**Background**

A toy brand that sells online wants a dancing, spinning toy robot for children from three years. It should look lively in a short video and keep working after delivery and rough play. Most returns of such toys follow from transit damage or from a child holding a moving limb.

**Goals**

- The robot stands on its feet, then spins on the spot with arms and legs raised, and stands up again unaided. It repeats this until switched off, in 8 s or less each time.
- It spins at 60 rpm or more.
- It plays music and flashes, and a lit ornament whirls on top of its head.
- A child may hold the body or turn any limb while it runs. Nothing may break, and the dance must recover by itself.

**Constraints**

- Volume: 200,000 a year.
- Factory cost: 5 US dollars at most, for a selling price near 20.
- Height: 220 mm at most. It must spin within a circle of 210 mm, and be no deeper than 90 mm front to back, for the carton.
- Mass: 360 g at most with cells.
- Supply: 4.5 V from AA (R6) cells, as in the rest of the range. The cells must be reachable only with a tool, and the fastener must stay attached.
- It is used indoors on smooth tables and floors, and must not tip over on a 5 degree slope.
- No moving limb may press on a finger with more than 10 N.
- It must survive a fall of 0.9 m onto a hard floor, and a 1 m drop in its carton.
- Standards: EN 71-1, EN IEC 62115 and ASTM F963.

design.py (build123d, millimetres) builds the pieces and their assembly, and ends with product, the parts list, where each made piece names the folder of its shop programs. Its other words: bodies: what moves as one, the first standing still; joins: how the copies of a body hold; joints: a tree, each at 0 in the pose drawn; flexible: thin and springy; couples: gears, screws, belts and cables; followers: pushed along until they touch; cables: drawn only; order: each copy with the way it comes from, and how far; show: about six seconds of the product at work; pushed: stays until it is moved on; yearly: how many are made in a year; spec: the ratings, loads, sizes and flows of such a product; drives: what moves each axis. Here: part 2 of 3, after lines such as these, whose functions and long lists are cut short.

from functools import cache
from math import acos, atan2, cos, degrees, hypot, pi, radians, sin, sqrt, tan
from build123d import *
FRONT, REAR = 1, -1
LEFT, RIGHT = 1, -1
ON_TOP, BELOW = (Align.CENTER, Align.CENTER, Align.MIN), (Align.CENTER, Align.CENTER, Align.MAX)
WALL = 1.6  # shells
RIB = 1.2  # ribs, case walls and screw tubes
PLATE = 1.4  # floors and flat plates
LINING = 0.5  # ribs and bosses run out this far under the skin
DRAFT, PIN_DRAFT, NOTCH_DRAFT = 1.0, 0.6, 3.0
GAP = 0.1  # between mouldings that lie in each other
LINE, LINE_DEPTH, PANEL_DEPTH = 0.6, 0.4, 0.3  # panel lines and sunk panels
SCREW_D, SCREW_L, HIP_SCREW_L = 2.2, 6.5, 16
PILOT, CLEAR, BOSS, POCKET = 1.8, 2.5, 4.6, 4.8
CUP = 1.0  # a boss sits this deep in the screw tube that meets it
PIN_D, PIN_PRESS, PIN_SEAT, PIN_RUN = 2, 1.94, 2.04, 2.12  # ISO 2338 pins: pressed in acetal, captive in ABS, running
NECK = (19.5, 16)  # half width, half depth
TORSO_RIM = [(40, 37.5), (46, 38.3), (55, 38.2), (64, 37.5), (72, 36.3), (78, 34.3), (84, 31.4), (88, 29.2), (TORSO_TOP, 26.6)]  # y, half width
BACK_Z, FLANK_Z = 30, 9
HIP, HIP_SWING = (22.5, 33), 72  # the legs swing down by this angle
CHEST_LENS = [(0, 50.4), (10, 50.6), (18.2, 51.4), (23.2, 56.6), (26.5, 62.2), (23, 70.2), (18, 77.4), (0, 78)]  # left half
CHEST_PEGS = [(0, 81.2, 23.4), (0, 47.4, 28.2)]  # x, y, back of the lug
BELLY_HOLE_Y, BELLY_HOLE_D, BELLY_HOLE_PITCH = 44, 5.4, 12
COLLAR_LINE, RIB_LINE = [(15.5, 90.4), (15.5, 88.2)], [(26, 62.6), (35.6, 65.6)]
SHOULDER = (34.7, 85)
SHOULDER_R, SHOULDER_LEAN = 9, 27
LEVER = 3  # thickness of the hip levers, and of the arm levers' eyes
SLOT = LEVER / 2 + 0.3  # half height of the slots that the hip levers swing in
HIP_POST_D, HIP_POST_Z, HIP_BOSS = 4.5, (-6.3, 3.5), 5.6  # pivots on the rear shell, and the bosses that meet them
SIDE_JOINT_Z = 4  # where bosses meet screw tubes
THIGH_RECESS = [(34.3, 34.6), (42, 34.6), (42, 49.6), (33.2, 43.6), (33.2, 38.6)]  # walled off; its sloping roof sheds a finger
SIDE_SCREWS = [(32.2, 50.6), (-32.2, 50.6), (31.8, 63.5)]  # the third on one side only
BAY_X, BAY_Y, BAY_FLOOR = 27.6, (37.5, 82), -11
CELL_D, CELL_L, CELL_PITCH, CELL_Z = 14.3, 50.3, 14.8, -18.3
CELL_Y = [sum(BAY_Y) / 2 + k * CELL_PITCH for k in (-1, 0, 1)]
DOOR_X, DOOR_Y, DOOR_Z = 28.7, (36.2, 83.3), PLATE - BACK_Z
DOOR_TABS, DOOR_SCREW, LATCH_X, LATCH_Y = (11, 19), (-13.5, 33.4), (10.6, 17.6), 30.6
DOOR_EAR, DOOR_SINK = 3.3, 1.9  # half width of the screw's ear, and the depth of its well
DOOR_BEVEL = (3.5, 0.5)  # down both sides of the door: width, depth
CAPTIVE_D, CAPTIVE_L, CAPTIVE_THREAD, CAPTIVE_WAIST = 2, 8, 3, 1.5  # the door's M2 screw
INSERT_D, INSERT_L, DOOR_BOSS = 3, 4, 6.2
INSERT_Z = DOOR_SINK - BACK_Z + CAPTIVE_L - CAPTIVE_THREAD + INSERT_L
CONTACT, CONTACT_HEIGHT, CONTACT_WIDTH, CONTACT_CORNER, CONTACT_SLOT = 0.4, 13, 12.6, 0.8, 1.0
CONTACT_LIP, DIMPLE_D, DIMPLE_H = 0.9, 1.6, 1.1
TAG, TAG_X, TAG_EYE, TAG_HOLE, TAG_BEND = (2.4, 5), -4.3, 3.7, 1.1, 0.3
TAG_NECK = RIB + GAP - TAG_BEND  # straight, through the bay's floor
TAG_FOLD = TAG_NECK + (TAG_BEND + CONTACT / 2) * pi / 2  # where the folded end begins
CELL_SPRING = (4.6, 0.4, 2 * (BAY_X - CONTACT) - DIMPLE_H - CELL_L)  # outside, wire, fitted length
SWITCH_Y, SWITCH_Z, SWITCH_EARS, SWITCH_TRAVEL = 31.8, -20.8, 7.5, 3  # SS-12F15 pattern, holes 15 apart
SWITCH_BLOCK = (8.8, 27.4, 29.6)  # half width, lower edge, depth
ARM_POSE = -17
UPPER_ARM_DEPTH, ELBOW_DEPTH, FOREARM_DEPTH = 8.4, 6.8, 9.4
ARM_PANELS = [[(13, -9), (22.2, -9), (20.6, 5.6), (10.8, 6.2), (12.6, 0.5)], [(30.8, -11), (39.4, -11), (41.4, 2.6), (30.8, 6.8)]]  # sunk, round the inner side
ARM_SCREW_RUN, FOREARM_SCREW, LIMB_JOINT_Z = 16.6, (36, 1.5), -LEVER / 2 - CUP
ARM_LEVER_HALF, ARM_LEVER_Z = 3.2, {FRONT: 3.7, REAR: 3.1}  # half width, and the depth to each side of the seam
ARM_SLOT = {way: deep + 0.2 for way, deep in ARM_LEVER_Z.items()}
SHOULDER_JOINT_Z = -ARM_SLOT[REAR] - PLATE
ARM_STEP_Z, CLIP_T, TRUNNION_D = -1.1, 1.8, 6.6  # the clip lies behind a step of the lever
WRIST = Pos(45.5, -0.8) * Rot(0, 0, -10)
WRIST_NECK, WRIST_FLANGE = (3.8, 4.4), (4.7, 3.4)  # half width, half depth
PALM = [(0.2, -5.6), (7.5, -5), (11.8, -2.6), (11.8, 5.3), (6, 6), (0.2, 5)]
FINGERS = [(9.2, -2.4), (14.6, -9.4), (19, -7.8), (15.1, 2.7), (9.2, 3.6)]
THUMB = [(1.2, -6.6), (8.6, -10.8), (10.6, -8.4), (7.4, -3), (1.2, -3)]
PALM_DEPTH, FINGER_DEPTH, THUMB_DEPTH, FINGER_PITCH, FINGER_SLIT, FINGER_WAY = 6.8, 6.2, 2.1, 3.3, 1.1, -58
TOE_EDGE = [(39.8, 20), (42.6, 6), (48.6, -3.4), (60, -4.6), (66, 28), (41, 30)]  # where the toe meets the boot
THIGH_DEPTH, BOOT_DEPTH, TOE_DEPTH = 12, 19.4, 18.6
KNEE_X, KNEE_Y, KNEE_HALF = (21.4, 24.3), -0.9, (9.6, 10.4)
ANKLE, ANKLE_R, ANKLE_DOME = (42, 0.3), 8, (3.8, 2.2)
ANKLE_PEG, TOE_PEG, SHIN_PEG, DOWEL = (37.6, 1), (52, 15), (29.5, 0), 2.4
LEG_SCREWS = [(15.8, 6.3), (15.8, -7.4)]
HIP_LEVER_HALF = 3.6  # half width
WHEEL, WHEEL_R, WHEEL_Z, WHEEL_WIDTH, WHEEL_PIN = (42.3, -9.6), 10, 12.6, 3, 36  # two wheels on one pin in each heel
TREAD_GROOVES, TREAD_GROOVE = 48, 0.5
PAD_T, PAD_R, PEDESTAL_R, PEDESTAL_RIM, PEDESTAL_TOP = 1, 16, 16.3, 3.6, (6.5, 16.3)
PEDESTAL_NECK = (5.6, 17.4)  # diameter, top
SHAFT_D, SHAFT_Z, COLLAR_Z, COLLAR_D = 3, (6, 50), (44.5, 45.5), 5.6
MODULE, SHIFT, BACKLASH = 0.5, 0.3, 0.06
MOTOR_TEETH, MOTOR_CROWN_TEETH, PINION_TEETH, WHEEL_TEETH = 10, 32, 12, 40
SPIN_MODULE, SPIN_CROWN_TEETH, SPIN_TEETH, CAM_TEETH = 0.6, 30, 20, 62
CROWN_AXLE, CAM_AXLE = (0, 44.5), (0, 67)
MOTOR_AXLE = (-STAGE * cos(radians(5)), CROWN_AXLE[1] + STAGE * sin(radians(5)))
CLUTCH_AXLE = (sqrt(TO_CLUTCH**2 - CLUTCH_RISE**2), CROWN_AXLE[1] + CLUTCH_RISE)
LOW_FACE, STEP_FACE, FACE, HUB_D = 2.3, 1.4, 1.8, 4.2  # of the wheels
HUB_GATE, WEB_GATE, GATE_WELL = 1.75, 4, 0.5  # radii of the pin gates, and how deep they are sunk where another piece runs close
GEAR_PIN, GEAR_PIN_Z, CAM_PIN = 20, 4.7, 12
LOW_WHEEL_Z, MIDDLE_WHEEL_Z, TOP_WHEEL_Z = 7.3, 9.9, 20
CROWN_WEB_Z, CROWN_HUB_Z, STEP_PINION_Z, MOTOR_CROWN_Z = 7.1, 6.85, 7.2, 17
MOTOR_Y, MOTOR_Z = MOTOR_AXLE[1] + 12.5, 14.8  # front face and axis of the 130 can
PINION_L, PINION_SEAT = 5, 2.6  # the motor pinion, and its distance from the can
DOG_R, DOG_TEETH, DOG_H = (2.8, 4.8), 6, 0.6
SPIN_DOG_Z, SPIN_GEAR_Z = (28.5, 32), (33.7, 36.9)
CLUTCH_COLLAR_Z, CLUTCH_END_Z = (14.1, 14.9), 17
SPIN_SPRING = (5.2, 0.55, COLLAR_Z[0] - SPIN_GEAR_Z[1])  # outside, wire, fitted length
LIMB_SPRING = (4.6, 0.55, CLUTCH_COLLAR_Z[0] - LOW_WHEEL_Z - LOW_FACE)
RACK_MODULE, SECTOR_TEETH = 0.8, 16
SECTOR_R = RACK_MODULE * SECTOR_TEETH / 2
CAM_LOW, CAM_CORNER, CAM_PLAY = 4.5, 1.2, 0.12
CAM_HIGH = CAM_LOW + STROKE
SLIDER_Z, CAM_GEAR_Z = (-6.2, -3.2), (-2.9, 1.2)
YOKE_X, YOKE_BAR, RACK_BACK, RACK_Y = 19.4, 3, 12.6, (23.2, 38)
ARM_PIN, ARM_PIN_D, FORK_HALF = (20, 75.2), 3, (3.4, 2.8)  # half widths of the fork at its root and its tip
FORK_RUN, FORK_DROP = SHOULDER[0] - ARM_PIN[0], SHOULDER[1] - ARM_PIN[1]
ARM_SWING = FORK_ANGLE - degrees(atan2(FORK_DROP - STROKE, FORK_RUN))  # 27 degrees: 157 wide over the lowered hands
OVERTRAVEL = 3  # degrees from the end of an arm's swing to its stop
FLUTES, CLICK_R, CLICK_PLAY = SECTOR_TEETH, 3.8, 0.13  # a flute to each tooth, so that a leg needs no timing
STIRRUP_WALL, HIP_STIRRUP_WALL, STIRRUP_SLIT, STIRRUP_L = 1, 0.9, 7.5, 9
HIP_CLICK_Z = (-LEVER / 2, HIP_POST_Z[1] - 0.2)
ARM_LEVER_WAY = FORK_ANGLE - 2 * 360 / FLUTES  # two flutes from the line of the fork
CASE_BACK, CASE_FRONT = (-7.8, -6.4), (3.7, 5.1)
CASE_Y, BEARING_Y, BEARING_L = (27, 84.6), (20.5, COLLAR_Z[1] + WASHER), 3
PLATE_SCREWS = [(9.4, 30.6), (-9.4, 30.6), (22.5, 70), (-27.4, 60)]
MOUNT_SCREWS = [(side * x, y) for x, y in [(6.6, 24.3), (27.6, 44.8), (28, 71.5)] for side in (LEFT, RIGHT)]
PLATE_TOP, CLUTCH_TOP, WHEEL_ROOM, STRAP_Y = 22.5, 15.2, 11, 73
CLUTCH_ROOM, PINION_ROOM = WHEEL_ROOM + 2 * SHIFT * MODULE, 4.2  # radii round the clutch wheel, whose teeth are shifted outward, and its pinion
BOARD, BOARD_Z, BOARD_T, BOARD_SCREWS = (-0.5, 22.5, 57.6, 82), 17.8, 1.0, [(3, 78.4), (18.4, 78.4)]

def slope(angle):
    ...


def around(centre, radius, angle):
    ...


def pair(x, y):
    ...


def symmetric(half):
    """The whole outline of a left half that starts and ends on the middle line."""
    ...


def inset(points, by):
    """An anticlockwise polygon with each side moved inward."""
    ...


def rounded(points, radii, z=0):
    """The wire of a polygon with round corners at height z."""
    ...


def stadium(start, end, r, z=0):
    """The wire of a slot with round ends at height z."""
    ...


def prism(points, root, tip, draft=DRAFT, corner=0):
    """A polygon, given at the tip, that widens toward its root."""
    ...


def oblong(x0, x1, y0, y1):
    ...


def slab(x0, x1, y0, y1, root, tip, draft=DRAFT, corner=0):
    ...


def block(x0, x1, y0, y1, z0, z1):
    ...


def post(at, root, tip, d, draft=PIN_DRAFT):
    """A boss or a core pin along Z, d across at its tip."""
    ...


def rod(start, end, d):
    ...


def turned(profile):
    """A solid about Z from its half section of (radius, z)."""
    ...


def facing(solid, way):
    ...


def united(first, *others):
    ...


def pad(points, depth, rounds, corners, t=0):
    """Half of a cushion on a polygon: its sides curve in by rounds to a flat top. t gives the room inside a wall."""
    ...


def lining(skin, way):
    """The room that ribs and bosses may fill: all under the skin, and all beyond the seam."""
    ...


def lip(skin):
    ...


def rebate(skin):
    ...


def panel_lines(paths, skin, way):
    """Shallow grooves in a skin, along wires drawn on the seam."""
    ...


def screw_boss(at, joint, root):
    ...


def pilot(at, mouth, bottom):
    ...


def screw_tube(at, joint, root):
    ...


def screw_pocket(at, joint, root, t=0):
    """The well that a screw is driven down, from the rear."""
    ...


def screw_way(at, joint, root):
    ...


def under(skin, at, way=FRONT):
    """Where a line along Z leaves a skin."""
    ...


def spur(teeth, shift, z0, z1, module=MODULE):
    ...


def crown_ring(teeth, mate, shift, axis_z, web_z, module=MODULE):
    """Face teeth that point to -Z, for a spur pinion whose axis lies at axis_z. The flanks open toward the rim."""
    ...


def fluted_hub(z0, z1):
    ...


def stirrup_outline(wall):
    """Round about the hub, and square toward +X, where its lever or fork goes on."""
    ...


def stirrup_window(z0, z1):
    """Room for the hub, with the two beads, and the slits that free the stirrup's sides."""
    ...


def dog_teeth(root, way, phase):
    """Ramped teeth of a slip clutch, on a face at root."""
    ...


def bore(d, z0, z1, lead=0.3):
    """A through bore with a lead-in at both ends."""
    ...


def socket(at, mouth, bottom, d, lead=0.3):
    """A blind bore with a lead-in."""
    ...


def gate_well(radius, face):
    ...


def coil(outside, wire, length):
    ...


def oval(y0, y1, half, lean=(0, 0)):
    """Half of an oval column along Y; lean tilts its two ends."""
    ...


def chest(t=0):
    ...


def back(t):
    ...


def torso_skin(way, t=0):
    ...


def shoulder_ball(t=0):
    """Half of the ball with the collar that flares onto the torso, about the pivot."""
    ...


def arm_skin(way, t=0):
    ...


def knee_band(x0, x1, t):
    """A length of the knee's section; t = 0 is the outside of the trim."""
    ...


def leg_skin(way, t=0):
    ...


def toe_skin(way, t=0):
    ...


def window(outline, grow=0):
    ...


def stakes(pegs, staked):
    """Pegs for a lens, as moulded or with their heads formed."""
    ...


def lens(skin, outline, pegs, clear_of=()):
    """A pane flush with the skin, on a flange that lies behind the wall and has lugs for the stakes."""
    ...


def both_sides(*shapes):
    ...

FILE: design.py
def side_screws():
    return [(at, SIDE_JOINT_Z) for at in SIDE_SCREWS]


def hip_screws():
    return [(at, HIP_POST_Z[0]) for at in pair(*HIP)]


def torso_notches(way):
    """Openings in the rim: neck, shaft, the slots for the four levers, whose ends stop the legs, and the recesses for the raised thighs."""
    shoulder = Pos(*SHOULDER) * Rot(0, 0, SHOULDER_LEAN)
    neck = oval(88, 94, [size + 0.15 for size in NECK])
    return [
        united(facing(neck, way), facing(neck, -way)),
        rod((0, 16, 0), (0, 21, 0), SHAFT_D + 1),
        *both_sides(
            slab(HIP[0] - 0.8, 38, 18, HIP[1] + HIP_LEVER_HALF + 0.4, -way * 2, way * SLOT, NOTCH_DRAFT),
            prism(THIGH_RECESS, -way * 2, way * (THIGH_DEPTH + 0.4), NOTCH_DRAFT),
            shoulder * slab(-8, 5.5, -6.3, 7.7, -way * 2, way * ARM_SLOT[way], NOTCH_DRAFT),
        ),
    ]


def recess_walls(way):
    """They shut the torso off behind the raised thighs."""
    wall = prism(inset(THIGH_RECESS, 0.2 - WALL), way * 31, 0, PIN_DRAFT).cut(prism(inset(THIGH_RECESS, 0.35), -way, way * 32, PIN_DRAFT))
    return Compound(both_sides(wall.solid())) & lining(torso_skin, way)


def shoulder_lugs(way):
    """The rear ones take the trunnions of the arm levers, so that the arms stay in place while the torso is open."""
    hole, r = (BOSS + 0.4, 4.2) if way == FRONT else (TRUNNION_D + 0.3, 4.9)
    near, far = way * ARM_SLOT[way], way * (ARM_SLOT[way] + PLATE)
    lug = Pos(*SHOULDER) * Rot(0, 0, SHOULDER_LEAN) * slab(-6, r, -r, r, near, far, 2, [0.5, r - 0.2, r - 0.2, 0.5])
    return both_sides(lug.cut(torso_skin(way, 1), post(SHOULDER, -6, 6, hole, 0)).solid())


@cache
def make_torso_front(staked=True):
    bosses = [*(screw_boss(at, joint, 28) for at, joint in side_screws()), *(post(at, 28, HIP_POST_Z[1], HIP_BOSS) for at in pair(*HIP))]
    webs = [slab(x, x * 1.25, y - 0.5, y + 0.5, 28, SIDE_JOINT_Z + 2, PIN_DRAFT) for x, y in SIDE_SCREWS]
    collar = [*COLLAR_LINE, *((-x, y) for x, y in COLLAR_LINE[::-1])]
    lines = [Wire.make_polygon(collar, close=False), *both_sides(Wire([Edge.make_line(*RIB_LINE)]))]
    with BuildPart() as shell:
        add(torso_skin(FRONT))
        add(torso_skin(FRONT, WALL), mode=Mode.SUBTRACT)
        add(shoulder_lugs(FRONT))
        add(rebate(torso_skin), mode=Mode.SUBTRACT)
        add(recess_walls(FRONT))
        add([window(CHEST_LENS), *torso_notches(FRONT)], mode=Mode.SUBTRACT)
        add(Part() + [*bosses, *webs, *stakes(CHEST_PEGS, staked)] & lining(torso_skin, FRONT))
        add([pilot(at, joint, joint + 14) for at, joint in side_screws()], mode=Mode.SUBTRACT)
        add([pilot(at, HIP_POST_Z[1], under(chest(WALL), at)[0].Z - 1) for at in pair(*HIP)], mode=Mode.SUBTRACT)
        add(panel_lines(lines, torso_skin, FRONT), mode=Mode.SUBTRACT)
        with BuildSketch(Plane((0, BELLY_HOLE_Y, 20))):
            with GridLocations(BELLY_HOLE_PITCH, 0, 4, 1):
                Circle(BELLY_HOLE_D / 2)
        extrude(amount=15, mode=Mode.SUBTRACT)
    return shell.part


@cache
def make_chest_lens():
    return lens(chest, CHEST_LENS, CHEST_PEGS)


def bay(t=0):
    """The battery bay and the rebate of its door, grown by t."""
    (x, y), ear = DOOR_SCREW, DOOR_EAR + 0.2 + t
    return [
        slab(-BAY_X - t, BAY_X + t, BAY_Y[0] - t, BAY_Y[1] + t, -32, BAY_FLOOR + t, PIN_DRAFT),
        slab(-DOOR_X - t, DOOR_X + t, DOOR_Y[0] - t, DOOR_Y[1] + t, -32, DOOR_Z + t, 2, 1.5 + t),
        slab(x - ear, x + ear, y - ear, BAY_Y[0] + 0.3, -32, DOOR_Z + DOOR_SINK + t, 2),
    ]


def tab_slots():
    """Behind the wall above the door, and through the ledge in front of it."""
    x0, x1 = DOOR_TABS[0] - 0.3, DOOR_TABS[1] + 0.3
    behind = slab(x0, x1, DOOR_Y[1] + 0.1, DOOR_Y[1] + 2, DOOR_Z + 4, DOOR_Z + 0.1, 0)
    ledge = slab(x0, x1, BAY_Y[1] - 1, DOOR_Y[1] + 0.1, -32, DOOR_Z + 1.9, 0)
    return both_sides(behind), both_sides(ledge)


def contact_places():
    """Side of each contact, with the heights of the cells that it reaches: bridges first."""
    return [(LEFT, CELL_Y[1:]), (RIGHT, CELL_Y[:2]), (LEFT, CELL_Y[:1]), (RIGHT, CELL_Y[2:])]


def bay_ribs():
    """Partitions between the cells, and the lips that the contacts slide behind."""
    ribs = [slab(-18, 18, y - 0.5, y + 0.5, BAY_FLOOR + 0.2, BAY_FLOOR - 3.6, 5) for y in (CELL_Y[0] + CELL_PITCH / 2, CELL_Y[1] + CELL_PITCH / 2)]
    lip_x, tip = BAY_X - CONTACT_SLOT - 0.1, BAY_FLOOR - 9
    for side, cells in contact_places():
        for edge, way in ((cells[0] - CONTACT_WIDTH / 2, -1), (cells[-1] + CONTACT_WIDTH / 2, 1)):
            ribs.append(slab(side * (lip_x - CONTACT_LIP), side * lip_x, edge - way * 1.2, edge + way * 1.4, BAY_FLOOR + 0.2, tip, PIN_DRAFT))
            ribs.append(slab(side * (lip_x - 0.5), side * (BAY_X + 0.5), edge + way * 0.15, edge + way * 1.4, BAY_FLOOR + 0.2, tip, PIN_DRAFT))
    return ribs


def tag_slots():
    """Through the bay's floor, for the tags of the four contacts."""
    places = [(side, sum(cells) / len(cells) + side * tag_place(len(cells))) for side, cells in contact_places()]
    return [block(side * (BAY_X - CONTACT_SLOT), side * BAY_X, y - TAG[0] / 2 - 0.2, y + TAG[0] / 2 + 0.2, BAY_FLOOR - 1, BAY_FLOOR + 3) for side, y in places]


@cache
def make_torso_rear():
    seat, tip = HIP_POST_Z
    posts = [post(at, -30, CASE_FRONT[0], BOSS) for at in MOUNT_SCREWS]
    posts += [post(at, -31, SWITCH_Z, BOSS - 0.4) for at in pair(SWITCH_EARS, SWITCH_Y)]
    posts += [post(DOOR_SCREW, -30, INSERT_Z, DOOR_BOSS), *(post(at, seat, tip, HIP_POST_D) for at in pair(*HIP))]
    tubes = [*(screw_tube(at, joint, -31) for at, joint in side_screws()), *(screw_tube(at, joint - CUP, -31) for at, joint in hip_screws())]
    webs = [slab(x, x * 1.25, y - 2.7, y + 2.7, -31, -GAP, PIN_DRAFT) for x, y in SIDE_SCREWS]
    webs += both_sides(prism([(28.6, 44.1), (32.1, 44.1), (37, 47.4), (37, 49), (29.6, 50), (27, 46.6)], -31, -GAP, PIN_DRAFT))
    webs.append(slab(DOOR_SCREW[0] - 1.9, DOOR_SCREW[0] + 1.9, DOOR_SCREW[1], BAY_Y[0], -30, INSERT_Z - 0.2))
    scoop = slab(LATCH_X[0] + 0.4, LATCH_X[1] - 0.4, SWITCH_BLOCK[1] + 0.4, LATCH_Y + 1, -32, -18).cut(torso_skin(REAR, LINE_DEPTH))  # for a fingernail, under the latch
    with BuildPart() as shell:
        add(torso_skin(REAR))
        add(post(DOOR_SCREW, -22, DOOR_Z + DOOR_SINK, DOOR_BOSS + 0.4))
        add(torso_skin(REAR, WALL), mode=Mode.SUBTRACT)
        add(lip(torso_skin) - both_sides(block(30, 42, HIP[1] - 1, THIGH_RECESS[2][1], -1, 2)))
        add(shoulder_lugs(REAR))
        add(recess_walls(REAR))
        add(torso_notches(REAR), mode=Mode.SUBTRACT)
        add(Part() + [*bay(RIB), *posts, *tubes, *webs] & lining(torso_skin, REAR))
        add(bay(), mode=Mode.SUBTRACT)
        add(bay_ribs())
        add([*tab_slots()[0], *tab_slots()[1], *tag_slots()], mode=Mode.SUBTRACT)
        add([hole for at, joint in side_screws() for hole in screw_way(at, joint, -32)], mode=Mode.SUBTRACT)
        add([hole for at, joint in hip_screws() for hole in (screw_pocket(at, joint, -32), post(at, tip, joint - 2, CLEAR))], mode=Mode.SUBTRACT)
        add([slab(x * 0.87, x * 0.97, y - 2.1, y + 2.1, -32, DOOR_Z, 2) for x, y in SIDE_SCREWS], mode=Mode.SUBTRACT)  # the wells run into the door's rebate
        add([pilot(at, CASE_FRONT[0], CASE_FRONT[0] - 12) for at in MOUNT_SCREWS], mode=Mode.SUBTRACT)
        add([socket(DOOR_SCREW, INSERT_Z, INSERT_Z - INSERT_L, INSERT_D), post(DOOR_SCREW, INSERT_Z - 1, -28, CAPTIVE_D + 0.3)], mode=Mode.SUBTRACT)
        add([pilot(at, SWITCH_Z, SWITCH_Z - SCREW_L - 0.2) for at in pair(SWITCH_EARS, SWITCH_Y)], mode=Mode.SUBTRACT)
        add([block(-4.6, 4.6, SWITCH_Y - 2.5, SWITCH_Y + 2.5, -32, -24), block(*LATCH_X, LATCH_Y, DOOR_Y[0], -32, -20)], mode=Mode.SUBTRACT)
        add(scoop, mode=Mode.SUBTRACT)
    return shell.part


def latch_width():
    return slab(LATCH_X[0] + 1.1, LATCH_X[1] - 1.1, 25, 40, -BACK_Z - 1, -15, NOTCH_DRAFT)


def latch():
    """The door's U spring, as (y, z), with its barb."""
    inner, outer, bend = DOOR_Y[0] - 0.15, LATCH_Y + 0.2, -18.6
    middle, half = (inner + outer) / 2, (inner - outer) / 2
    with BuildSketch(Plane.YZ.offset(LATCH_X[0])) as spring:
        with BuildLine():
            Polyline((outer, bend), (outer - 0.7, -22), (outer, -22), (outer + 0.1, -27), (outer + 1.1, -27), (outer + 1.2, bend))
            ThreePointArc((outer + 1.2, bend), (middle, bend + half - 1.15), (inner - 1.25, bend))
            Polyline((inner - 1.25, bend), (inner - 1.05, -BACK_Z), (inner + 1, -BACK_Z), (inner + 1, DOOR_Z), (inner, DOOR_Z), (inner - 0.12, bend))
            ThreePointArc((inner - 0.12, bend), (middle, bend + half), (outer, bend))
        make_face()
    return Solid.extrude(spring.sketch.face(), (LATCH_X[1] - LATCH_X[0], 0, 0)).intersect(latch_width()).solid()


def door_well(t=0):
    return post(DOOR_SCREW, -BACK_Z - 1, DOOR_SINK - BACK_Z + t, 4.5 + t, DRAFT)


@cache
def make_battery_door(hole=CAPTIVE_D):
    """Its ear is tapped M2: the screw's thread passes through once, and its waist then floats there, captive."""
    x, y = DOOR_SCREW
    play, (wide, deep) = 0.2, DOOR_BEVEL
    bevel = Plane.XZ.offset(-DOOR_Y[1]) * Face(Wire.make_polygon([(DOOR_X - wide, -BACK_Z), (DOOR_X, -BACK_Z), (DOOR_X, deep - BACK_Z)]))
    with BuildPart() as door:
        add(slab(2 * play - DOOR_X, DOOR_X - 2 * play, DOOR_Y[0] + play, DOOR_Y[1] - play, DOOR_Z, -BACK_Z, DRAFT, 1.3))
        add([slab(x - DOOR_EAR, x + DOOR_EAR, y - DOOR_EAR, DOOR_Y[0] + 2, DOOR_Z, -BACK_Z, DRAFT, 1.5), latch()])
        add(post(DOOR_SCREW, DOOR_Z, DOOR_Z + DOOR_SINK, 2 * DOOR_EAR - 0.15, DRAFT))
        add(door_well(), mode=Mode.SUBTRACT)
        add(both_sides(block(*DOOR_TABS, BAY_Y[1] - 2, DOOR_Y[1] - play, DOOR_Z, DOOR_Z + 1.5), block(*DOOR_TABS, BAY_Y[1] - 2, DOOR_Y[1] + 1.5, DOOR_Z + 0.4, DOOR_Z + 1.5)))
        add([slab(-23, 23, level - 0.5, level + 0.5, DOOR_Z, CELL_Z - CELL_D / 2 - 0.4) for level in CELL_Y])  # ribs that keep the cells down
        add(both_sides(Solid.extrude(bevel, (0, DOOR_Y[0] - DOOR_Y[1], 0))), mode=Mode.SUBTRACT)
        with Locations(DOOR_SCREW):
            Hole(hole / 2, 40)
        with BuildSketch(Plane.XY.offset(-BACK_Z)):  # sunk panels
            Polygon((-19, 67), (19, 67), (24, 82), (-24, 82), align=None)
            with Locations((0, 58)):
                Rectangle(25, 13)
            with Locations((0, 44.5)):
                RectangleRounded(30, 10, 1.5)
        extrude(amount=LINE_DEPTH, mode=Mode.SUBTRACT)
    return door.part


def tag_place(cells):
    return TAG_X if cells == 1 else 0


def contact_outline(cells, tag=TAG[1]):
    """Corners and their radii: X along the row of cells, Y up from the bay's floor."""
    half = (CONTACT_WIDTH + (cells - 1) * CELL_PITCH) / 2
    first, *others = oblong(-half, half, 0, CONTACT_HEIGHT)
    x0, x1 = tag_place(cells) - TAG[0] / 2, tag_place(cells) + TAG[0] / 2
    return [first, (x0, 0), (x0, -tag), (x1, -tag), (x1, 0), *others], [0.3] * 5 + [CONTACT_CORNER] * 3


def contact_plate(cells, folded):
    """Its tag passes through the bay's floor and is folded over behind it. A terminal's tag has an eye for its wire."""
    x = tag_place(cells)
    spots = [((k - (cells - 1) / 2) * CELL_PITCH, BAY_FLOOR - CELL_Z) for k in range(cells)]
    fold = Axis((0, -TAG_NECK, CONTACT + TAG_BEND), (-1, 0, 0))
    with BuildPart() as plate:
        with BuildSketch():
            add(Face(rounded(*contact_outline(cells))))
            if cells == 1:
                with Locations((x, -TAG_EYE)):
                    Circle(TAG_HOLE / 2, mode=Mode.SUBTRACT)
        extrude(amount=CONTACT)
        for level, mode in ((CONTACT, Mode.ADD), (0, Mode.SUBTRACT)):
            with Locations(*[(*spot, level) for spot in spots]):
                Cone(DIMPLE_D / 2 + DIMPLE_H, DIMPLE_D / 2, DIMPLE_H, align=ON_TOP, mode=mode)
        if folded:
            end = plate.part.split(Plane.XZ.offset(TAG_FOLD)).solid()
            split(bisect_by=Plane.XZ.offset(TAG_NECK), keep=Keep.BOTTOM)
            revolve(plate.faces().sort_by(Axis.Y)[0], fold, 90)
            add((Pos(0, TAG_FOLD - TAG_NECK) * end).rotate(fold, 90))
    return plate.part


def make_contact_bridge(folded=True):
    return contact_plate(2, folded)


def make_contact_terminal(folded=True):
    return contact_plate(1, folded)


def make_cell_spring():
    return coil(*CELL_SPRING)


def shoulder_skin(way, t=0):
    return facing(shoulder_ball(t), way)


def shoulder_slot(way):
    """Its ends stop the arm's lever."""
    low, high = ARM_LEVER_WAY - ARM_SWING - OVERTRAVEL, ARM_LEVER_WAY + OVERTRAVEL
    start, end = around((0, 0), ARM_LEVER_HALF, low - 90), around((0, 0), ARM_LEVER_HALF, high + 90)
    corners = [start, around(start, 13, low), around((0, 0), 15, (low + high) / 2), around(end, 13, high), end]
    return prism(corners, -way, way * ARM_SLOT[way], NOTCH_DRAFT)


def torso_at_shoulder(way):
    """What the collar must clear: the flank, and the room over the torso's top."""
    flank = Pos(-SHOULDER[0], -SHOULDER[1]) * facing(chest(-GAP) if way == FRONT else back(-GAP), way)
    return [flank, slab(-20, TORSO_RIM[-1][1] - SHOULDER[0] - 0.1, 0, 14, -way, way * 12, NOTCH_DRAFT)]


@cache
def shoulder_shell(way):
    joint, seat = SHOULDER_JOINT_Z, ARM_SLOT[FRONT] + PLATE
    with BuildPart() as shell:
        add(shoulder_skin(way))
        add([shoulder_skin(way, PLATE), shoulder_slot(way)], mode=Mode.SUBTRACT)
        if way == FRONT:
            add(post((0, 0), 10, seat, BOSS + 1.6) & shoulder_skin(way, LINING))
            add(post((0, 0), seat, joint, BOSS - GAP))
            chamfer(shell.faces().sort_by(Axis.Z)[0].edges(), 0.4)
            add(pilot((0, 0), joint, SHOULDER_R - WALL), mode=Mode.SUBTRACT)
        else:
            add(post((0, 0), -10, joint, TRUNNION_D + 2.2) & shoulder_skin(way, LINING))
            add(screw_way((0, 0), joint, -10)[:2], mode=Mode.SUBTRACT)
        add(torso_at_shoulder(way), mode=Mode.SUBTRACT)
    return shell.part


def make_left_shoulder_front():
    return shoulder_shell(FRONT)


def make_left_shoulder_rear():
    return shoulder_shell(REAR)


def make_right_shoulder_front():
    return mirror(shoulder_shell(FRONT), Plane.YZ)


def make_right_shoulder_rear():
    return mirror(shoulder_shell(REAR), Plane.YZ)


# ---------------------------------------------------------------- arms


ARM_LEVER = Rot(0, 0, ARM_LEVER_WAY - ARM_POSE)
ARM_SCREWS = [around((0, 0), ARM_SCREW_RUN, ARM_LEVER_WAY - ARM_POSE), FOREARM_SCREW]


def arm_notches(way):
    wide, deep = WRIST_NECK
    return [
        ARM_LEVER * slab(7, 12.2, -ARM_LEVER_HALF - 0.05, ARM_LEVER_HALF + 0.05, -way, way * (ARM_LEVER_Z[way] + 0.05), NOTCH_DRAFT),
        WRIST * slab(-3, 2, -wide, wide, -way, way * (deep + GAP), NOTCH_DRAFT),
    ]


def limb_shell(skin, way, screws, depth, fittings=()):
    """A hollow half with its screw bosses (front) or screw tubes (rear)."""
    fastening = screw_boss if way == FRONT else screw_tube
    with BuildPart() as shell:
        add(skin(way))
        add(skin(way, WALL), mode=Mode.SUBTRACT)
        add(Part() + [*(fastening(at, LIMB_JOINT_Z, way * 14) for at in screws), *fittings] & lining(skin, way))
        for at in screws:
            add([pilot(at, LIMB_JOINT_Z, depth - WALL)] if way == FRONT else screw_way(at, LIMB_JOINT_Z, -14), mode=Mode.SUBTRACT)
    return shell.part


@cache
def arm_shell(way):
    fittings = [post(ARM_SCREWS[0], 14, LEVER / 2 + 0.03, BOSS + 1.4)] if way == FRONT else []  # bears on the lever's eye
    with BuildPart() as shell:
        add(limb_shell(arm_skin, way, ARM_SCREWS, UPPER_ARM_DEPTH, fittings))
        add(arm_notches(way), mode=Mode.SUBTRACT)
        for outline in ARM_PANELS:
            add(prism(outline, way * 12, 0, 2, 0.6).cut(arm_skin(way, PANEL_DEPTH)), mode=Mode.SUBTRACT)
    return shell.part


def make_left_arm_front():
    return arm_shell(FRONT)


def make_left_arm_rear():
    return arm_shell(REAR)


def make_right_arm_front():
    return mirror(arm_shell(FRONT), Plane.YZ)


def make_right_arm_rear():
    return mirror(arm_shell(REAR), Plane.YZ)


def wrist_pocket(reach=4):
    return Plane.YZ * slab(-2.1, 2.1, -2.8, 2.8, -reach, 11.6, DRAFT, 1.2)


def finger_slits(reach=22):
    beyond_knuckles = Pos(12.6, -1) * Rot(0, 0, FINGER_WAY) * block(1.6, 60, -3.6, 60, -9, 9)
    slits = [Plane.YZ * slab(-13, 5, z - FINGER_SLIT / 2, z + FINGER_SLIT / 2, reach, 10, PIN_DRAFT) for z in (-FINGER_PITCH, 0, FINGER_PITCH)]
    return [slit.intersect(beyond_knuckles).solid() for slit in slits]


@cache
def make_hand():
    (neck, neck_depth), (flange, flange_depth) = WRIST_NECK, WRIST_FLANGE
    half = united(
        pad(PALM, PALM_DEPTH, [1.2, 1, 1, 2, 2, 0.5], [1, 4, 1.5, 1, 12, 1]),
        pad(FINGERS, FINGER_DEPTH, [0.6, 1.6, 1, 1, 0.5], [1.5, 1.4, 1.8, 2.4, 1]),
        pad(THUMB, THUMB_DEPTH, 0.8, [1, 1.4, 1.4, 1, 1]),
        slab(-WALL - 0.3 - RIB, 1.5, GAP - neck, neck - GAP, 0, neck_depth, 2),
        slab(-WALL - 0.3 - RIB + 0.1, -WALL - 0.55, -flange, flange, 0, flange_depth, 2),
    )
    with BuildPart() as hand:
        add(half)
        mirror(about=Plane.XY)
        add([wrist_pocket(), *finger_slits()], mode=Mode.SUBTRACT)
    return hand.part


def make_arm_lever():
    """Turns on the shoulder's boss and carries the arm, along +X. Its fluted hub takes the clip."""
    front, rear, step, half, eye = ARM_LEVER_Z[FRONT], -ARM_LEVER_Z[REAR], ARM_STEP_Z, ARM_LEVER_HALF, (ARM_SCREW_RUN, 0)
    pocket, end = POCKET + 2 * RIB + 0.3, rear - PLATE
    with BuildPart() as lever:
        add([post((0, 0), step, front, 2 * CLICK_R + 0.6), fluted_hub(rear, step), post((0, 0), rear, end, TRUNNION_D)])
        chamfer(lever.faces().sort_by(Axis.Z)[0].edges(), 0.3)
        for start, face in ((0, front), (CLICK_R + STIRRUP_WALL + 0.9, rear)):
            add([slab(start, eye[0], -half, half, step, face, PIN_DRAFT), post(eye, step, face, pocket + 2.8)])
        add([post(eye, front, LEVER / 2, pocket), post(eye, rear, -LEVER / 2, pocket)], mode=Mode.SUBTRACT)
        add([slab(5, 11, -0.6, 0.6, front, 0.5, 2, 0.5), slab(7.4, 11, -0.6, 0.6, rear, step, 2, 0.5)], mode=Mode.SUBTRACT)  # coring
        add([post((0, 0), front, end, BOSS + 0.2), socket((0, 0), front, front - 0.4, BOSS + 0.35)], mode=Mode.SUBTRACT)
        add(Pos(*eye) * bore(BOSS + 0.2, -LEVER / 2, LEVER / 2), mode=Mode.SUBTRACT)
    return lever.part


def make_arm_clip():
    """The fork, along +X, takes the slider's pin; the stirrup drives the arm's lever, and clicks over at 50 N mm."""
    end, (root, tip) = hypot(FORK_RUN, FORK_DROP) + 1.2, FORK_HALF
    with BuildPart() as clip:
        with BuildSketch():
            add(stirrup_outline(STIRRUP_WALL))
            add(Face(rounded([(0, -root - 0.4), (FORK_RUN - 1, -root), (end, -tip), (end, tip), (FORK_RUN - 1, root), (0, root + 0.4)], 0.5)))
            with Locations((FORK_RUN + 4.9, 0)):
                SlotCenterToCenter(10, ARM_PIN_D + 0.15, mode=Mode.SUBTRACT)
        extrude(amount=CLIP_T)
        add(stirrup_window(0, CLIP_T), mode=Mode.SUBTRACT)
    return clip.part


# ---------------------------------------------------------------- legs


def toe_room(way, shrink=0):
    return prism(inset(TOE_EDGE, shrink + 1), way * 32, -way * 4, NOTCH_DRAFT)


def leg_notches(way):
    return [slab(10, 15, -HIP_LEVER_HALF - 0.05, HIP_LEVER_HALF + 0.05, -way, way * (LEVER / 2 + GAP), NOTCH_DRAFT), toe_room(way)]


def ankle_recess(way, t=0):
    return post(ANKLE, way * 22, way * (BOOT_DEPTH - WALL - t), 2 * (ANKLE_R + GAP + t), 2)


def wheel_slot(way, reach=14):
    """Opens toward the heel, and grows wider that way; in the sole it runs out at the toe cap."""
    x, y = WHEEL
    low, high = WHEEL_Z - 0.2, WHEEL_Z + WHEEL_WIDTH + 0.2
    layer = Plane.XZ * slab(x - 12, x + 12, way * low, way * high, reach + 12 - y, -y - WHEEL_R - 1, PIN_DRAFT)
    plan = Solid.extrude(Face(stadium(WHEEL, (x, y - reach), WHEEL_R + 0.4, -20)), (0, 0, 40))
    return layer.intersect(united(plan, block(x + 7, x + 11.6, y - reach, y + 6.8, -20, 20))).solid()


def dowel(at, way, shoulder, deep):
    """A post with a peg, or with the socket for it."""
    if way == FRONT:
        return united(post(at, 20, shoulder, 3.6), post(at, shoulder, -shoulder - 3, DOWEL - 0.1))
    return post(at, -20, -shoulder, DOWEL + 2.2).cut(post(at, 0, -deep, DOWEL + 0.2 - 2 * deep * slope(PIN_DRAFT))).solid()


@cache
def leg_shell(way):
    hub = WHEEL_Z + WHEEL_WIDTH + 0.35
    fittings = [post(WHEEL, way * 20, way * hub, BOSS), ankle_recess(way, RIB), dowel(SHIN_PEG, way, LEVER / 2, 15)]
    if way == FRONT:  # webs from the screw bosses to the wall
        fittings += [slab(x - 4.4, x, y - 1.7, y + 1.3, 14, GAP) for x, y in LEG_SCREWS]
    with BuildPart() as shell:
        add(limb_shell(leg_skin, way, LEG_SCREWS, THIGH_DEPTH, fittings))
        add([*leg_notches(way), ankle_recess(way), wheel_slot(way)], mode=Mode.SUBTRACT)
        add([socket(WHEEL, way * hub, way * (WHEEL_PIN / 2 + 0.3), PIN_RUN), post(ANKLE_PEG, way * 20, way * 14, DOWEL + GAP, 0)], mode=Mode.SUBTRACT)
    return shell.part


def make_left_leg_front():
    return leg_shell(FRONT)


def make_left_leg_rear():
    return leg_shell(REAR)


def make_right_leg_front():
    return mirror(leg_shell(FRONT), Plane.YZ)


def make_right_leg_rear():
    return mirror(leg_shell(REAR), Plane.YZ)


def toe_shell(way):
    """Half of a toe cap, with the ankle disc that lies in the boot's recess."""
    floor, top = BOOT_DEPTH - WALL + 0.05, BOOT_DEPTH + 0.4
    r, rise = ANKLE_DOME
    ball = (r**2 + rise**2) / (2 * rise)
    disc = post(ANKLE, floor, top, 2 * ANKLE_R - 0.2, 2)
    button = Pos(*ANKLE, top + rise - ball) * Solid.make_sphere(ball).split(Plane.XY.offset(ball - rise - 0.2)).solid()
    disc = united(disc.fillet(0.4, disc.edges().sort_by(Axis.Z)[-1:]), button, post(ANKLE_PEG, floor, floor - 2, DOWEL, 0))
    disc = disc.cut(post(ANKLE, floor, top + 0.2, 3.2, 15)).solid()
    with BuildPart() as toe:
        add(toe_skin(way) & toe_room(way, 0.05))
        add(toe_skin(way, WALL), mode=Mode.SUBTRACT)
        add(dowel(TOE_PEG, way, 0, 16.4) & lining(toe_skin, way))
        add(facing(disc, way))
    return toe.part


@cache
def make_toe_with_peg():
    return toe_shell(FRONT)


@cache
def make_toe_with_socket():
    return toe_shell(REAR)


def make_knee_trim():
    with BuildPart() as trim:
        add(knee_band(*KNEE_X, 0))
        add(knee_band(*KNEE_X, RIB - 0.05), mode=Mode.SUBTRACT)
    return trim.part


def make_heel_wheel():
    """Runs free on its axle, between the walls of its slot in the boot."""
    r, w = WHEEL_R, WHEEL_WIDTH
    with BuildPart() as wheel:
        add(turned([(0, 0), (r - 0.4, 0), (r, 0.4), (r, w - 0.4), (r - 0.4, w), (r - 1.6, w), (r - 1.7, PLATE), (2.4, PLATE), (2.3, w), (0, w)]))
        add(bore(PIN_RUN, 0, w), mode=Mode.SUBTRACT)
        with PolarLocations(r + 0.05, TREAD_GROOVES):
            Cylinder(TREAD_GROOVE / 2, w, align=ON_TOP, mode=Mode.SUBTRACT)
    return wheel.part

def hip_bore(mouth=SLIDER_Z[0] + GAP, d=HIP_POST_D + 0.2):
    return post((0, 0), mouth, HIP_CLICK_Z[1], d)


def make_hip_sector():
    """Turns on the hip's post. It is toothed all round, so that it meshes wherever its hub has clicked to."""
    low, face, top = SLIDER_Z[0] + GAP, HIP_CLICK_Z[0] - 0.2, HIP_CLICK_Z[1]
    tip = SECTOR_R + RACK_MODULE
    with BuildPart() as sector:
        add([spur(SECTOR_TEETH, 0, low, face, RACK_MODULE), fluted_hub(face, top)])
        add(turned([(tip - 1.4, face), (tip + 0.2, face - 0.8), (tip + 0.2, face)]), mode=Mode.SUBTRACT)  # leads the rack in
        add(turned([(CLICK_R - 0.5, top), (CLICK_R + GAP, top - 0.6), (CLICK_R + GAP, top)]), mode=Mode.SUBTRACT)  # and the lever
        add([hip_bore(), socket((0, 0), low, low + 0.4, HIP_POST_D + 0.45)], mode=Mode.SUBTRACT)
    return sector.part


def make_hip_lever():
    """Carries the leg. Its stirrup clicks over on the sector's hub at 105 N mm."""
    low, top = HIP_CLICK_Z
    with BuildPart() as lever:
        with BuildSketch():
            with Locations((SHIN_PEG[0] / 2, 0)):
                SlotCenterToCenter(SHIN_PEG[0], 2 * HIP_LEVER_HALF)
        extrude(amount=LEVER / 2, both=True)
        extrude(Pos(0, 0, low) * stirrup_outline(HIP_STIRRUP_WALL), top - low, dir=(0, 0, 1))
        add([stirrup_window(low, top), Pos(*SHIN_PEG) * bore(DOWEL + GAP, -LEVER / 2, LEVER / 2)], mode=Mode.SUBTRACT)
        add(slab(5.2, 7.4, -1.6, 1.6, top, 0, 2, 0.5), mode=Mode.SUBTRACT)  # coring
    return lever.part


# ---------------------------------------------------------------- pedestal and spin shaft


def make_pedestal():
    r, (top_r, top) = PEDESTAL_R, PEDESTAL_TOP
    with BuildPart() as pedestal:
        with BuildSketch(Plane.XZ) as section:
            with BuildLine():
                Polyline((r - 0.4, PEDESTAL_RIM), (r - 0.05, PEDESTAL_RIM - 0.3), (r, PAD_T), (r - 2, PAD_T), (r - 2.05, PEDESTAL_RIM - 0.5))
                SagittaArc((r - 2.05, PEDESTAL_RIM - 0.5), (top_r - 0.8, top - WALL), -0.4)
                Polyline((top_r - 0.8, top - WALL), (3.1, top - WALL), (2.9, SHAFT_Z[0] - RIB), (0, SHAFT_Z[0] - RIB), (0, top), (top_r, top))
                SagittaArc((top_r, top), (r - 0.4, PEDESTAL_RIM), 0.45)
            make_face()
            fillet(section.vertices().sort_by_distance((top_r, top))[0], 1.2)
        revolve(axis=Axis.Z)
        hollow = turned([(0, 0), (r - 1, 0), (r - 1, PEDESTAL_RIM - 0.5), (top_r - 0.2, top - 1), (0, top - 1)])
        add(Part() + [Rot(0, 0, angle) * slab(-r, r, -0.5, 0.5, top, PAD_T, PIN_DRAFT) for angle in (0, 90)] & hollow)
        neck_d, neck = PEDESTAL_NECK
        add(post((0, 0), top, neck, neck_d, 2))
        with Locations((0, 0, neck)):
            CounterSinkHole(SHAFT_D / 2 - 0.02, SHAFT_D / 2 + 0.3, neck - SHAFT_Z[0], 90)
    return pedestal.part


def make_pedestal_pad():
    with BuildPart() as disc:
        with BuildSketch():
            Circle(PAD_R)
        extrude(amount=PAD_T)
    return disc.part


def collared(d, z0, z1, collar, collar_d):
    """Half section of a headed pin."""
    r, wide = d / 2, collar_d / 2
    low, high = collar
    return [(0, z0), (r - 0.3, z0), (r, z0 + 0.3), (r, low), (wide - 0.2, low), (wide, low + 0.2), (wide, high - 0.2), (wide - 0.2, high), (r, high), (r, z1 - 0.3), (r - 0.3, z1), (0, z1)]


def headed_pin(profile):
    with BuildPart() as pin:
        with BuildSketch(Plane.XZ):
            Polygon(*profile[::-1], align=None)
        revolve(axis=Axis.Z)
    return pin.part


SPIN_SHAFT = collared(SHAFT_D, *SHAFT_Z, COLLAR_Z, COLLAR_D)
CLUTCH_PIN = collared(PIN_D, CAM_GEAR_Z[0], CLUTCH_END_Z, CLUTCH_COLLAR_Z, 4.8)


def make_spin_shaft():
    return headed_pin(SPIN_SHAFT)


def make_spin_dog():
    low, high = SPIN_DOG_Z
    with BuildPart() as dog:
        add([post((0, 0), high - PLATE, high, 2 * DOG_R[1], 0), post((0, 0), high, low, SHAFT_D + 2.8), *dog_teeth(high, 1, 0)])
        add(bore(SHAFT_D - 0.08, low, high), mode=Mode.SUBTRACT)
    return dog.part


def make_spin_gear():
    low, high = SPIN_GEAR_Z
    face = SPIN_DOG_Z[1] + DOG_H
    with BuildPart() as gear:
        add([spur(SPIN_TEETH, 0, low, high, SPIN_MODULE), post((0, 0), low, face, 2 * DOG_R[1], 0), *dog_teeth(face, -1, 0.5)])
        add(bore(SHAFT_D + 0.15, face, high), mode=Mode.SUBTRACT)
    return gear.part


def make_spin_spring():
    return coil(*SPIN_SPRING)


# ---------------------------------------------------------------- gear train, each gear about its own axle


def make_motor_pinion():
    with BuildPart() as pinion:
        add(spur(MOTOR_TEETH, SHIFT, 0, PINION_L))
        add(bore(PIN_D - 0.05, 0, PINION_L, 0.2), mode=Mode.SUBTRACT)
    return pinion.part


def make_motor_crown():
    web, top = TOP_WHEEL_Z - 0.3, PLATE_TOP - GAP
    with BuildPart() as gear:
        add(crown_ring(MOTOR_CROWN_TEETH, MOTOR_TEETH, SHIFT, MOTOR_Z, web))
        add([post((0, 0), web, web - RIB, MODULE * MOTOR_CROWN_TEETH + 1, 0), post((0, 0), web, MOTOR_CROWN_Z, HUB_D), spur(PINION_TEETH, SHIFT, web, top)])
        add(bore(PIN_RUN, MOTOR_CROWN_Z, top), mode=Mode.SUBTRACT)
    return gear.part


def make_long_gear():
    """Its wheel lies over the motor crown, its pinion under the motor."""
    low, top = MIDDLE_WHEEL_Z, PLATE_TOP - GAP
    with BuildPart() as gear:
        add([spur(PINION_TEETH, SHIFT, low, low + 6), post((0, 0), TOP_WHEEL_Z, low + 6, 7.35)])
        add([spur(WHEEL_TEETH, -SHIFT, TOP_WHEEL_Z, TOP_WHEEL_Z + FACE), post((0, 0), TOP_WHEEL_Z, top, HUB_D)])
        add(bore(PIN_RUN, low, top), mode=Mode.SUBTRACT)
    return gear.part


def make_step_gear():
    low, top = STEP_PINION_Z, MOTOR_CROWN_Z - GAP
    with BuildPart() as gear:
        add([spur(PINION_TEETH, SHIFT, low, MIDDLE_WHEEL_Z), spur(WHEEL_TEETH, -SHIFT, MIDDLE_WHEEL_Z, MIDDLE_WHEEL_Z + STEP_FACE)])
        add(post((0, 0), MIDDLE_WHEEL_Z, top, HUB_D))
        add([bore(PIN_RUN, low, top), gate_well(HUB_GATE, top)], mode=Mode.SUBTRACT)
    return gear.part


def make_spin_crown():
    """Pressed onto its pin, which turns with it in the case and the cover, 17 apart, so that the face teeth cannot tip it."""
    top = MIDDLE_WHEEL_Z - GAP / 2
    with BuildPart() as gear:
        add(spur(WHEEL_TEETH, -SHIFT, CROWN_WEB_Z, LOW_WHEEL_Z + LOW_FACE))
        add(crown_ring(SPIN_CROWN_TEETH, SPIN_TEETH, 0, 0, CROWN_WEB_Z, SPIN_MODULE))
        add([post((0, 0), LOW_WHEEL_Z, end, HUB_D) for end in (CROWN_HUB_Z, top)])
        add([bore(PIN_PRESS, CROWN_HUB_Z, top, 0.15), gate_well(WEB_GATE, LOW_WHEEL_Z + LOW_FACE)], mode=Mode.SUBTRACT)
    return gear.part


def make_clutch_wheel():
    with BuildPart() as gear:
        add([spur(WHEEL_TEETH, SHIFT, LOW_WHEEL_Z, LOW_WHEEL_Z + LOW_FACE), *dog_teeth(LOW_WHEEL_Z, -1, 0.5)])
        add(bore(PIN_RUN, LOW_WHEEL_Z, LOW_WHEEL_Z + LOW_FACE), mode=Mode.SUBTRACT)
    return gear.part


def make_clutch_pinion():
    low, flange, face = CAM_GEAR_Z[0], CASE_FRONT[1] + 0.2, LOW_WHEEL_Z - DOG_H
    with BuildPart() as gear:
        add([spur(PINION_TEETH, SHIFT, low, 2.4), post((0, 0), flange, 2.4, 7.35), post((0, 0), flange, face, 2 * DOG_R[1], 0), *dog_teeth(face, 1, 0)])
        add(bore(PIN_PRESS, low, face), mode=Mode.SUBTRACT)
    return gear.part


def make_clutch_axle():
    return headed_pin(CLUTCH_PIN)


def make_limb_spring():
    return coil(*LIMB_SPRING)


def cam_outline(t=0):
    """Constant breadth, with a dwell of 80 degrees at each end; the high side points down."""
    high, low = CAM_HIGH - CAM_CORNER, CAM_LOW - CAM_CORNER
    half = 90 - degrees(acos((high + low) / (2 * high)))
    left, right = around((0, 0), high, -90 - half), around((0, 0), high, -90 + half)
    r = CAM_CORNER - t
    arcs = [((0, 0), high + r, -90 - half, -90 + half), (right, r, -90 + half, 0), (left, high + low + r, 0, 90 - half),
            ((0, 0), low + r, 90 - half, 90 + half), (right, high + low + r, 90 + half, 180), (left, r, 180, 270 - half)]
    return Face(Wire([Edge.make_three_point_arc(*(around(centre, radius, a) for a in (a0, (a0 + a1) / 2, a1))) for centre, radius, a0, a1 in arcs]))


def make_cam_wheel():
    low, (face, top) = SLIDER_Z[0], CAM_GEAR_Z
    with BuildPart() as wheel:
        add(spur(CAM_TEETH, -SHIFT, face, top))
        extrude(Pos(0, 0, face) * cam_outline(), face - low, dir=(0, 0, -1))
        extrude(Pos(0, 0, face - 0.3) * cam_outline(1.1), face - low, dir=(0, 0, -1), mode=Mode.SUBTRACT)
        add([post((0, 0), face, low, HUB_D), post((0, 0), top, top + 0.4, HUB_D)])
        add(turned([(2.4, top), (2.5, face + WALL), (13.1, face + WALL), (13.2, top)]), mode=Mode.SUBTRACT)
        add([bore(PIN_RUN, low, top + 0.4), gate_well(HUB_GATE, top + 0.4)], mode=Mode.SUBTRACT)
    return wheel.part


def rack():
    """The left rack, with a gap level with the hip."""
    pitch, line = pi * RACK_MODULE, HIP[0] - SECTOR_R
    tip, root, half = line + 0.9 * RACK_MODULE, line - 1.25 * RACK_MODULE, pitch / 4 - BACKLASH
    points = [(RACK_BACK, RACK_Y[0]), (root, RACK_Y[0])]
    for k in range(-4, 2):
        y = HIP[1] + (k + 0.5) * pitch
        points += [(x, y + way * (half + (line - x) * slope(20))) for x, way in ((root, -1), (tip, -1), (tip, 1), (root, 1))]
    return [*points, (root, RACK_Y[1]), (RACK_BACK, RACK_Y[1])]


def make_slider():
    low, high = SLIDER_Z
    bottom, top = CAM_AXLE[1] - CAM_HIGH - CAM_PLAY, CAM_AXLE[1] + CAM_LOW + CAM_PLAY
    x, y = ARM_PIN
    with BuildPart() as slider:
        with BuildSketch(Plane.XY.offset(low)):
            Polygon((0, bottom - YOKE_BAR), (RACK_BACK, bottom - YOKE_BAR), (RACK_BACK, RACK_Y[1]), (15.1, RACK_Y[1]), (YOKE_X, bottom - 5), (YOKE_X, y - 1.9),
                    (x, y - 1.9), (x, y + 1.9), (15, y + 1.9), (12, top + YOKE_BAR), (0, top + YOKE_BAR), align=None)
            with Locations(ARM_PIN):
                Circle(1.9)
            mirror(about=Plane.YZ)
            with Locations((0, bottom)):  # the window that the cam turns in
                RectangleRounded(2 * CAM_HIGH + 1.4, top - bottom, 0.6, align=(Align.CENTER, Align.MIN), mode=Mode.SUBTRACT)
        extrude(amount=high - low, dir=(0, 0, 1))
        add(both_sides(prism(rack(), low, LEVER / 2, 0), post(ARM_PIN, high, LEVER / 2, ARM_PIN_D - 0.1)))
    return slider.part


# ---------------------------------------------------------------- mechanism case


def shaft_bearings(root):
    """Half bearings of the spin shaft; those of the two cases meet on its axis."""
    return [slab(-3.4, 3.4, y + 0.08, y + BEARING_L, root, 0, PIN_DRAFT).cut(rod((0, y - 1, 0), (0, y + 5, 0), SHAFT_D + 0.16)).solid() for y in BEARING_Y]


def case_outline(wide):
    low, high = CASE_Y
    return symmetric([(0, BEARING_Y[0] - 0.2), (3.7, BEARING_Y[0] - 0.2), (3.7, low), (wide, low), (wide, 41), (YOKE_X + 1.7, 48), (YOKE_X + 1.7, high - 3), (YOKE_X - 1.3, high), (0, high)])


def make_case_rear():
    (low, floor), rim = CASE_BACK, CASE_FRONT[0]
    guide, side = RACK_BACK - 0.25, YOKE_X + 0.25
    with BuildPart() as case:
        with BuildSketch(Plane.XY.offset(low)):
            Polygon(*case_outline(15), align=None)
            for x, y in PLATE_SCREWS[2:]:
                with Locations((x - 3 * x / abs(x), y)):
                    SlotCenterToCenter(6, BOSS + 1)
            with Locations((0, sum(SPIN_GEAR_Z) / 2)):
                Rectangle(7, 5.5, mode=Mode.SUBTRACT)  # room for the spin gear
        extrude(amount=floor - low)
        walls = both_sides(slab(guide - RIB, guide, CASE_Y[0] + 0.2, 50, floor, rim, PIN_DRAFT), slab(side, side + RIB, 48.5, 71, floor, rim, PIN_DRAFT),
                           slab(2, guide - 0.5, CASE_Y[0] + 0.12, CASE_Y[0] + RIB + 0.05, floor, rim, PIN_DRAFT))
        walls += both_sides(slab(2, 3.2, BEARING_Y[0] + 2, CASE_Y[0] + 0.6, floor, -GAP, PIN_DRAFT))  # brace the lower bearing
        add([*walls, slab(-11.4, 11.4, CASE_Y[1] - RIB, CASE_Y[1] - 0.2, floor, rim, PIN_DRAFT), *shaft_bearings(floor)])
        add(post(CLUTCH_AXLE, rim, SLIDER_Z[1], 2 * PINION_ROOM), mode=Mode.SUBTRACT)  # the guide wall clears the clutch pinion
        add([post(at, floor, CASE_FRONT[1], BOSS) for at in PLATE_SCREWS])
        add(post(CAM_AXLE, low, low - 1.5, BOSS))
        add([socket(CAM_AXLE, floor, low - 0.5, PIN_SEAT), *(pilot(at, CASE_FRONT[1], -1) for at in PLATE_SCREWS)], mode=Mode.SUBTRACT)
        add([post(at, low, -1 - RIB, 2.2) for at in PLATE_SCREWS], mode=Mode.SUBTRACT)
    return case.part


def motor_saddle(y0, y1, d, half, top):
    """A rib that takes one of the motor's bearing bosses, and stops the can endwise."""
    x, face = MOTOR_AXLE[0], CASE_FRONT[1]
    rib = slab(x - half, x + half, y0, y1, face, top, PIN_DRAFT)
    return rib.cut(rod((x, y0 - 1, MOTOR_Z), (x, y1 + 1, MOTOR_Z), d), slab(x - d / 2, x + d / 2, y0 - 1, y1 + 1, MOTOR_Z + 3, MOTOR_Z, 5)).solid()


def make_case_front():
    low, face = CASE_FRONT
    x = MOTOR_AXLE[0]
    axles = [(CROWN_AXLE, CROWN_HUB_Z - GAP), (MOTOR_AXLE, STEP_PINION_Z - GAP)]  # the end play lies on the side that the mesh unloads
    with BuildPart() as case:
        with BuildSketch(Plane.XY.offset(low)):
            Polygon(*case_outline(13), align=None)
            with Locations(MOTOR_AXLE, CLUTCH_AXLE):
                Circle(WHEEL_ROOM + RIB + 0.4)
            Polygon(*oblong(x - 12, x, 50, 74), align=None)
            Polygon(*oblong(0, 25, 40, 50), align=None)  # shields the gears behind the belly holes
            for ear_x, ear_y in [*MOUNT_SCREWS, *PLATE_SCREWS[2:]]:
                with Locations((ear_x - 3 * ear_x / abs(ear_x), ear_y)):
                    SlotCenterToCenter(6, 7 if (ear_x, ear_y) in PLATE_SCREWS else 5.4)
            with Locations((0, 34)):
                Rectangle(12, 8, mode=Mode.SUBTRACT)  # the spin gear meets its crown here
            with Locations((0, 30.5)):
                Rectangle(8, 2, mode=Mode.SUBTRACT)
        extrude(amount=face - low)
        add([*shaft_bearings(low), post(CAM_AXLE, low, CAM_GEAR_Z[1] + 0.6, BOSS)])
        add(both_sides(slab(17, 18.2, 63, 73, low, SLIDER_Z[1] + 0.2, PIN_DRAFT), slab(RACK_BACK + 0.2, 13.8, 33, 46, low, LEVER / 2 + 0.2)))  # rails over the slider
        add([post(at, face, top, BOSS) for at, top in axles])
        add([motor_saddle(MOTOR_Y - 1.3, MOTOR_Y - 0.15, 6.2, 5, MOTOR_Z + 2), motor_saddle(MOTOR_Y + 25.15, MOTOR_Y + 26.3, 10.1, 6, MOTOR_Z - 2)])
        add([slab(x - 6, x + 6, MOTOR_Y + y, MOTOR_Y + y + RIB, face, MOTOR_Z - 7.55) for y in (4, 16)])
        add([post(at, face, BOARD_Z, BOSS) for at in BOARD_SCREWS])
        add([socket(*axles[0], GEAR_PIN_Z - 0.2, PIN_RUN, 0.2), socket(*axles[1], GEAR_PIN_Z, PIN_SEAT)], mode=Mode.SUBTRACT)
        add([socket(CAM_AXLE, CAM_GEAR_Z[1] + 0.6, face - 1, PIN_RUN), Pos(*CLUTCH_AXLE) * bore(7.6, low, face), *(pilot(at, BOARD_Z, BOARD_Z - SCREW_L) for at in BOARD_SCREWS)], mode=Mode.SUBTRACT)
        add([post(at, low, BOARD_Z - SCREW_L - RIB, 2.2) for at in BOARD_SCREWS], mode=Mode.SUBTRACT)
        add([*(post(at, 0, 6, CLEAR, 0) for at in MOUNT_SCREWS), *(Pos(*at) * bore(BOSS + 0.2, low, face, 0.2) for at in PLATE_SCREWS)], mode=Mode.SUBTRACT)
    return case.part


def cover_form(t=0):
    """Drums over the wheels and a strap over the motor; t = RIB is the room inside."""
    face, x, wall = CASE_FRONT[1], MOTOR_AXLE[0], RIB - t
    wheels = [(MOTOR_AXLE, PLATE_TOP, WHEEL_ROOM), (CROWN_AXLE, PLATE_TOP, WHEEL_ROOM), (CLUTCH_AXLE, CLUTCH_TOP, CLUTCH_ROOM)]
    drums = [post(at, face, top + wall, 2 * (room - 0.2 + wall)) for at, top, room in wheels]
    strap = slab(x - 10.1 - wall, x + 10.1 + wall, MOTOR_AXLE[1] + 1, STRAP_Y + 2 * t, face, PLATE_TOP + wall, PIN_DRAFT)
    return united(*drums, strap.fillet(2.4 + wall, strap.faces().sort_by(Axis.Z)[-1].edges().filter_by(Axis.Y)))


def spin_gear_notch():
    return slab(-5.2, 5.2, SPIN_GEAR_Z[0] - 2.5, SPIN_GEAR_Z[1], CASE_FRONT[1] - 1, CROWN_WEB_Z, NOTCH_DRAFT)


def make_cover_plate():
    face, x, pin_end = CASE_FRONT[1], MOTOR_AXLE[0], GEAR_PIN_Z + GEAR_PIN + 0.3
    with BuildPart() as plate:
        add(cover_form())
        with BuildSketch(Plane.XY.offset(face)):
            for at, aim in zip(PLATE_SCREWS, [CROWN_AXLE, MOTOR_AXLE, CLUTCH_AXLE, (x, PLATE_SCREWS[3][1])]):
                with Locations(Pos(*at) * Rot(0, 0, degrees(atan2(aim[1] - at[1], aim[0] - at[0]))) * Pos(4, 0)):
                    SlotCenterToCenter(8, 5.6)
        extrude(amount=PLATE)
        add([cover_form(RIB), spin_gear_notch()], mode=Mode.SUBTRACT)
        add([slab(x - 6, x + 6, MOTOR_Y + y, MOTOR_Y + y + RIB, PLATE_TOP + 0.2, MOTOR_Z + 7.55) for y in (4, 12)])  # press on the motor's flat
        add(slab(6, 12, 60, 61.2, CLUTCH_TOP + 0.5, BOARD_Z))  # rest for the board
        add([post(at, PLATE_TOP + RIB, pin_end + RIB, BOSS) for at in (MOTOR_AXLE, CROWN_AXLE)])
        add([socket(at, PLATE_TOP, pin_end, PIN_RUN) for at in (MOTOR_AXLE, CROWN_AXLE)], mode=Mode.SUBTRACT)
        add(Pos(*CLUTCH_AXLE) * bore(PIN_RUN, CLUTCH_TOP, CLUTCH_TOP + RIB), mode=Mode.SUBTRACT)
        add([post(at, face, face + PLATE, CLEAR, 0) for at in PLATE_SCREWS], mode=Mode.SUBTRACT)
    return plate.part


def make_sound_board():
    x0, x1, y0, y1 = BOARD
    with BuildPart() as board:
        with BuildSketch():
            add(Face(rounded(oblong(x0, x1, y0, y1), 1.5)))
            with Locations(*BOARD_SCREWS):
                Circle(CLEAR / 2, mode=Mode.SUBTRACT)
        extrude(amount=BOARD_T)
    return board.part


# ---------------------------------------------------------------- bought parts


def motor_can(d, flats, length, cap, boss, tail, tabs, screws=0):
    """A toy motor, its front on z = 0 and its shaft toward +Z."""
    with BuildPart() as motor:
        for less, top, size in ((0, 0, length - cap), (1, cap - length, cap)):
            with BuildSketch(Plane.XY.offset(top)):
                Circle((d - less) / 2)
                Rectangle(d + 1, flats - less, mode=Mode.INTERSECT)
            extrude(amount=-size)
        fillet(motor.faces().sort_by(Axis.Z)[-1].edges(), 0.9)
        Cylinder(boss[0] / 2, boss[1], align=ON_TOP)
        Cylinder(PIN_D / 2 + 0.02, 2 * boss[1] + 2, mode=Mode.SUBTRACT)
        with Locations((0, 0, -length)):
            Cylinder(tail[0] / 2, tail[1], align=BELOW)
            with GridLocations(0.66 * d, 0, 2, 1):
                Box(0.4, d / 10, tabs, align=BELOW)
        if screws:
            with GridLocations(2 * screws, 0, 2, 1):
                Cylinder(1, 6, mode=Mode.SUBTRACT)
    return motor.part


def make_main_motor():
    return motor_can(20.1, 15.1, 25, 5, (6.1, 1.6), (10, 2), 3)
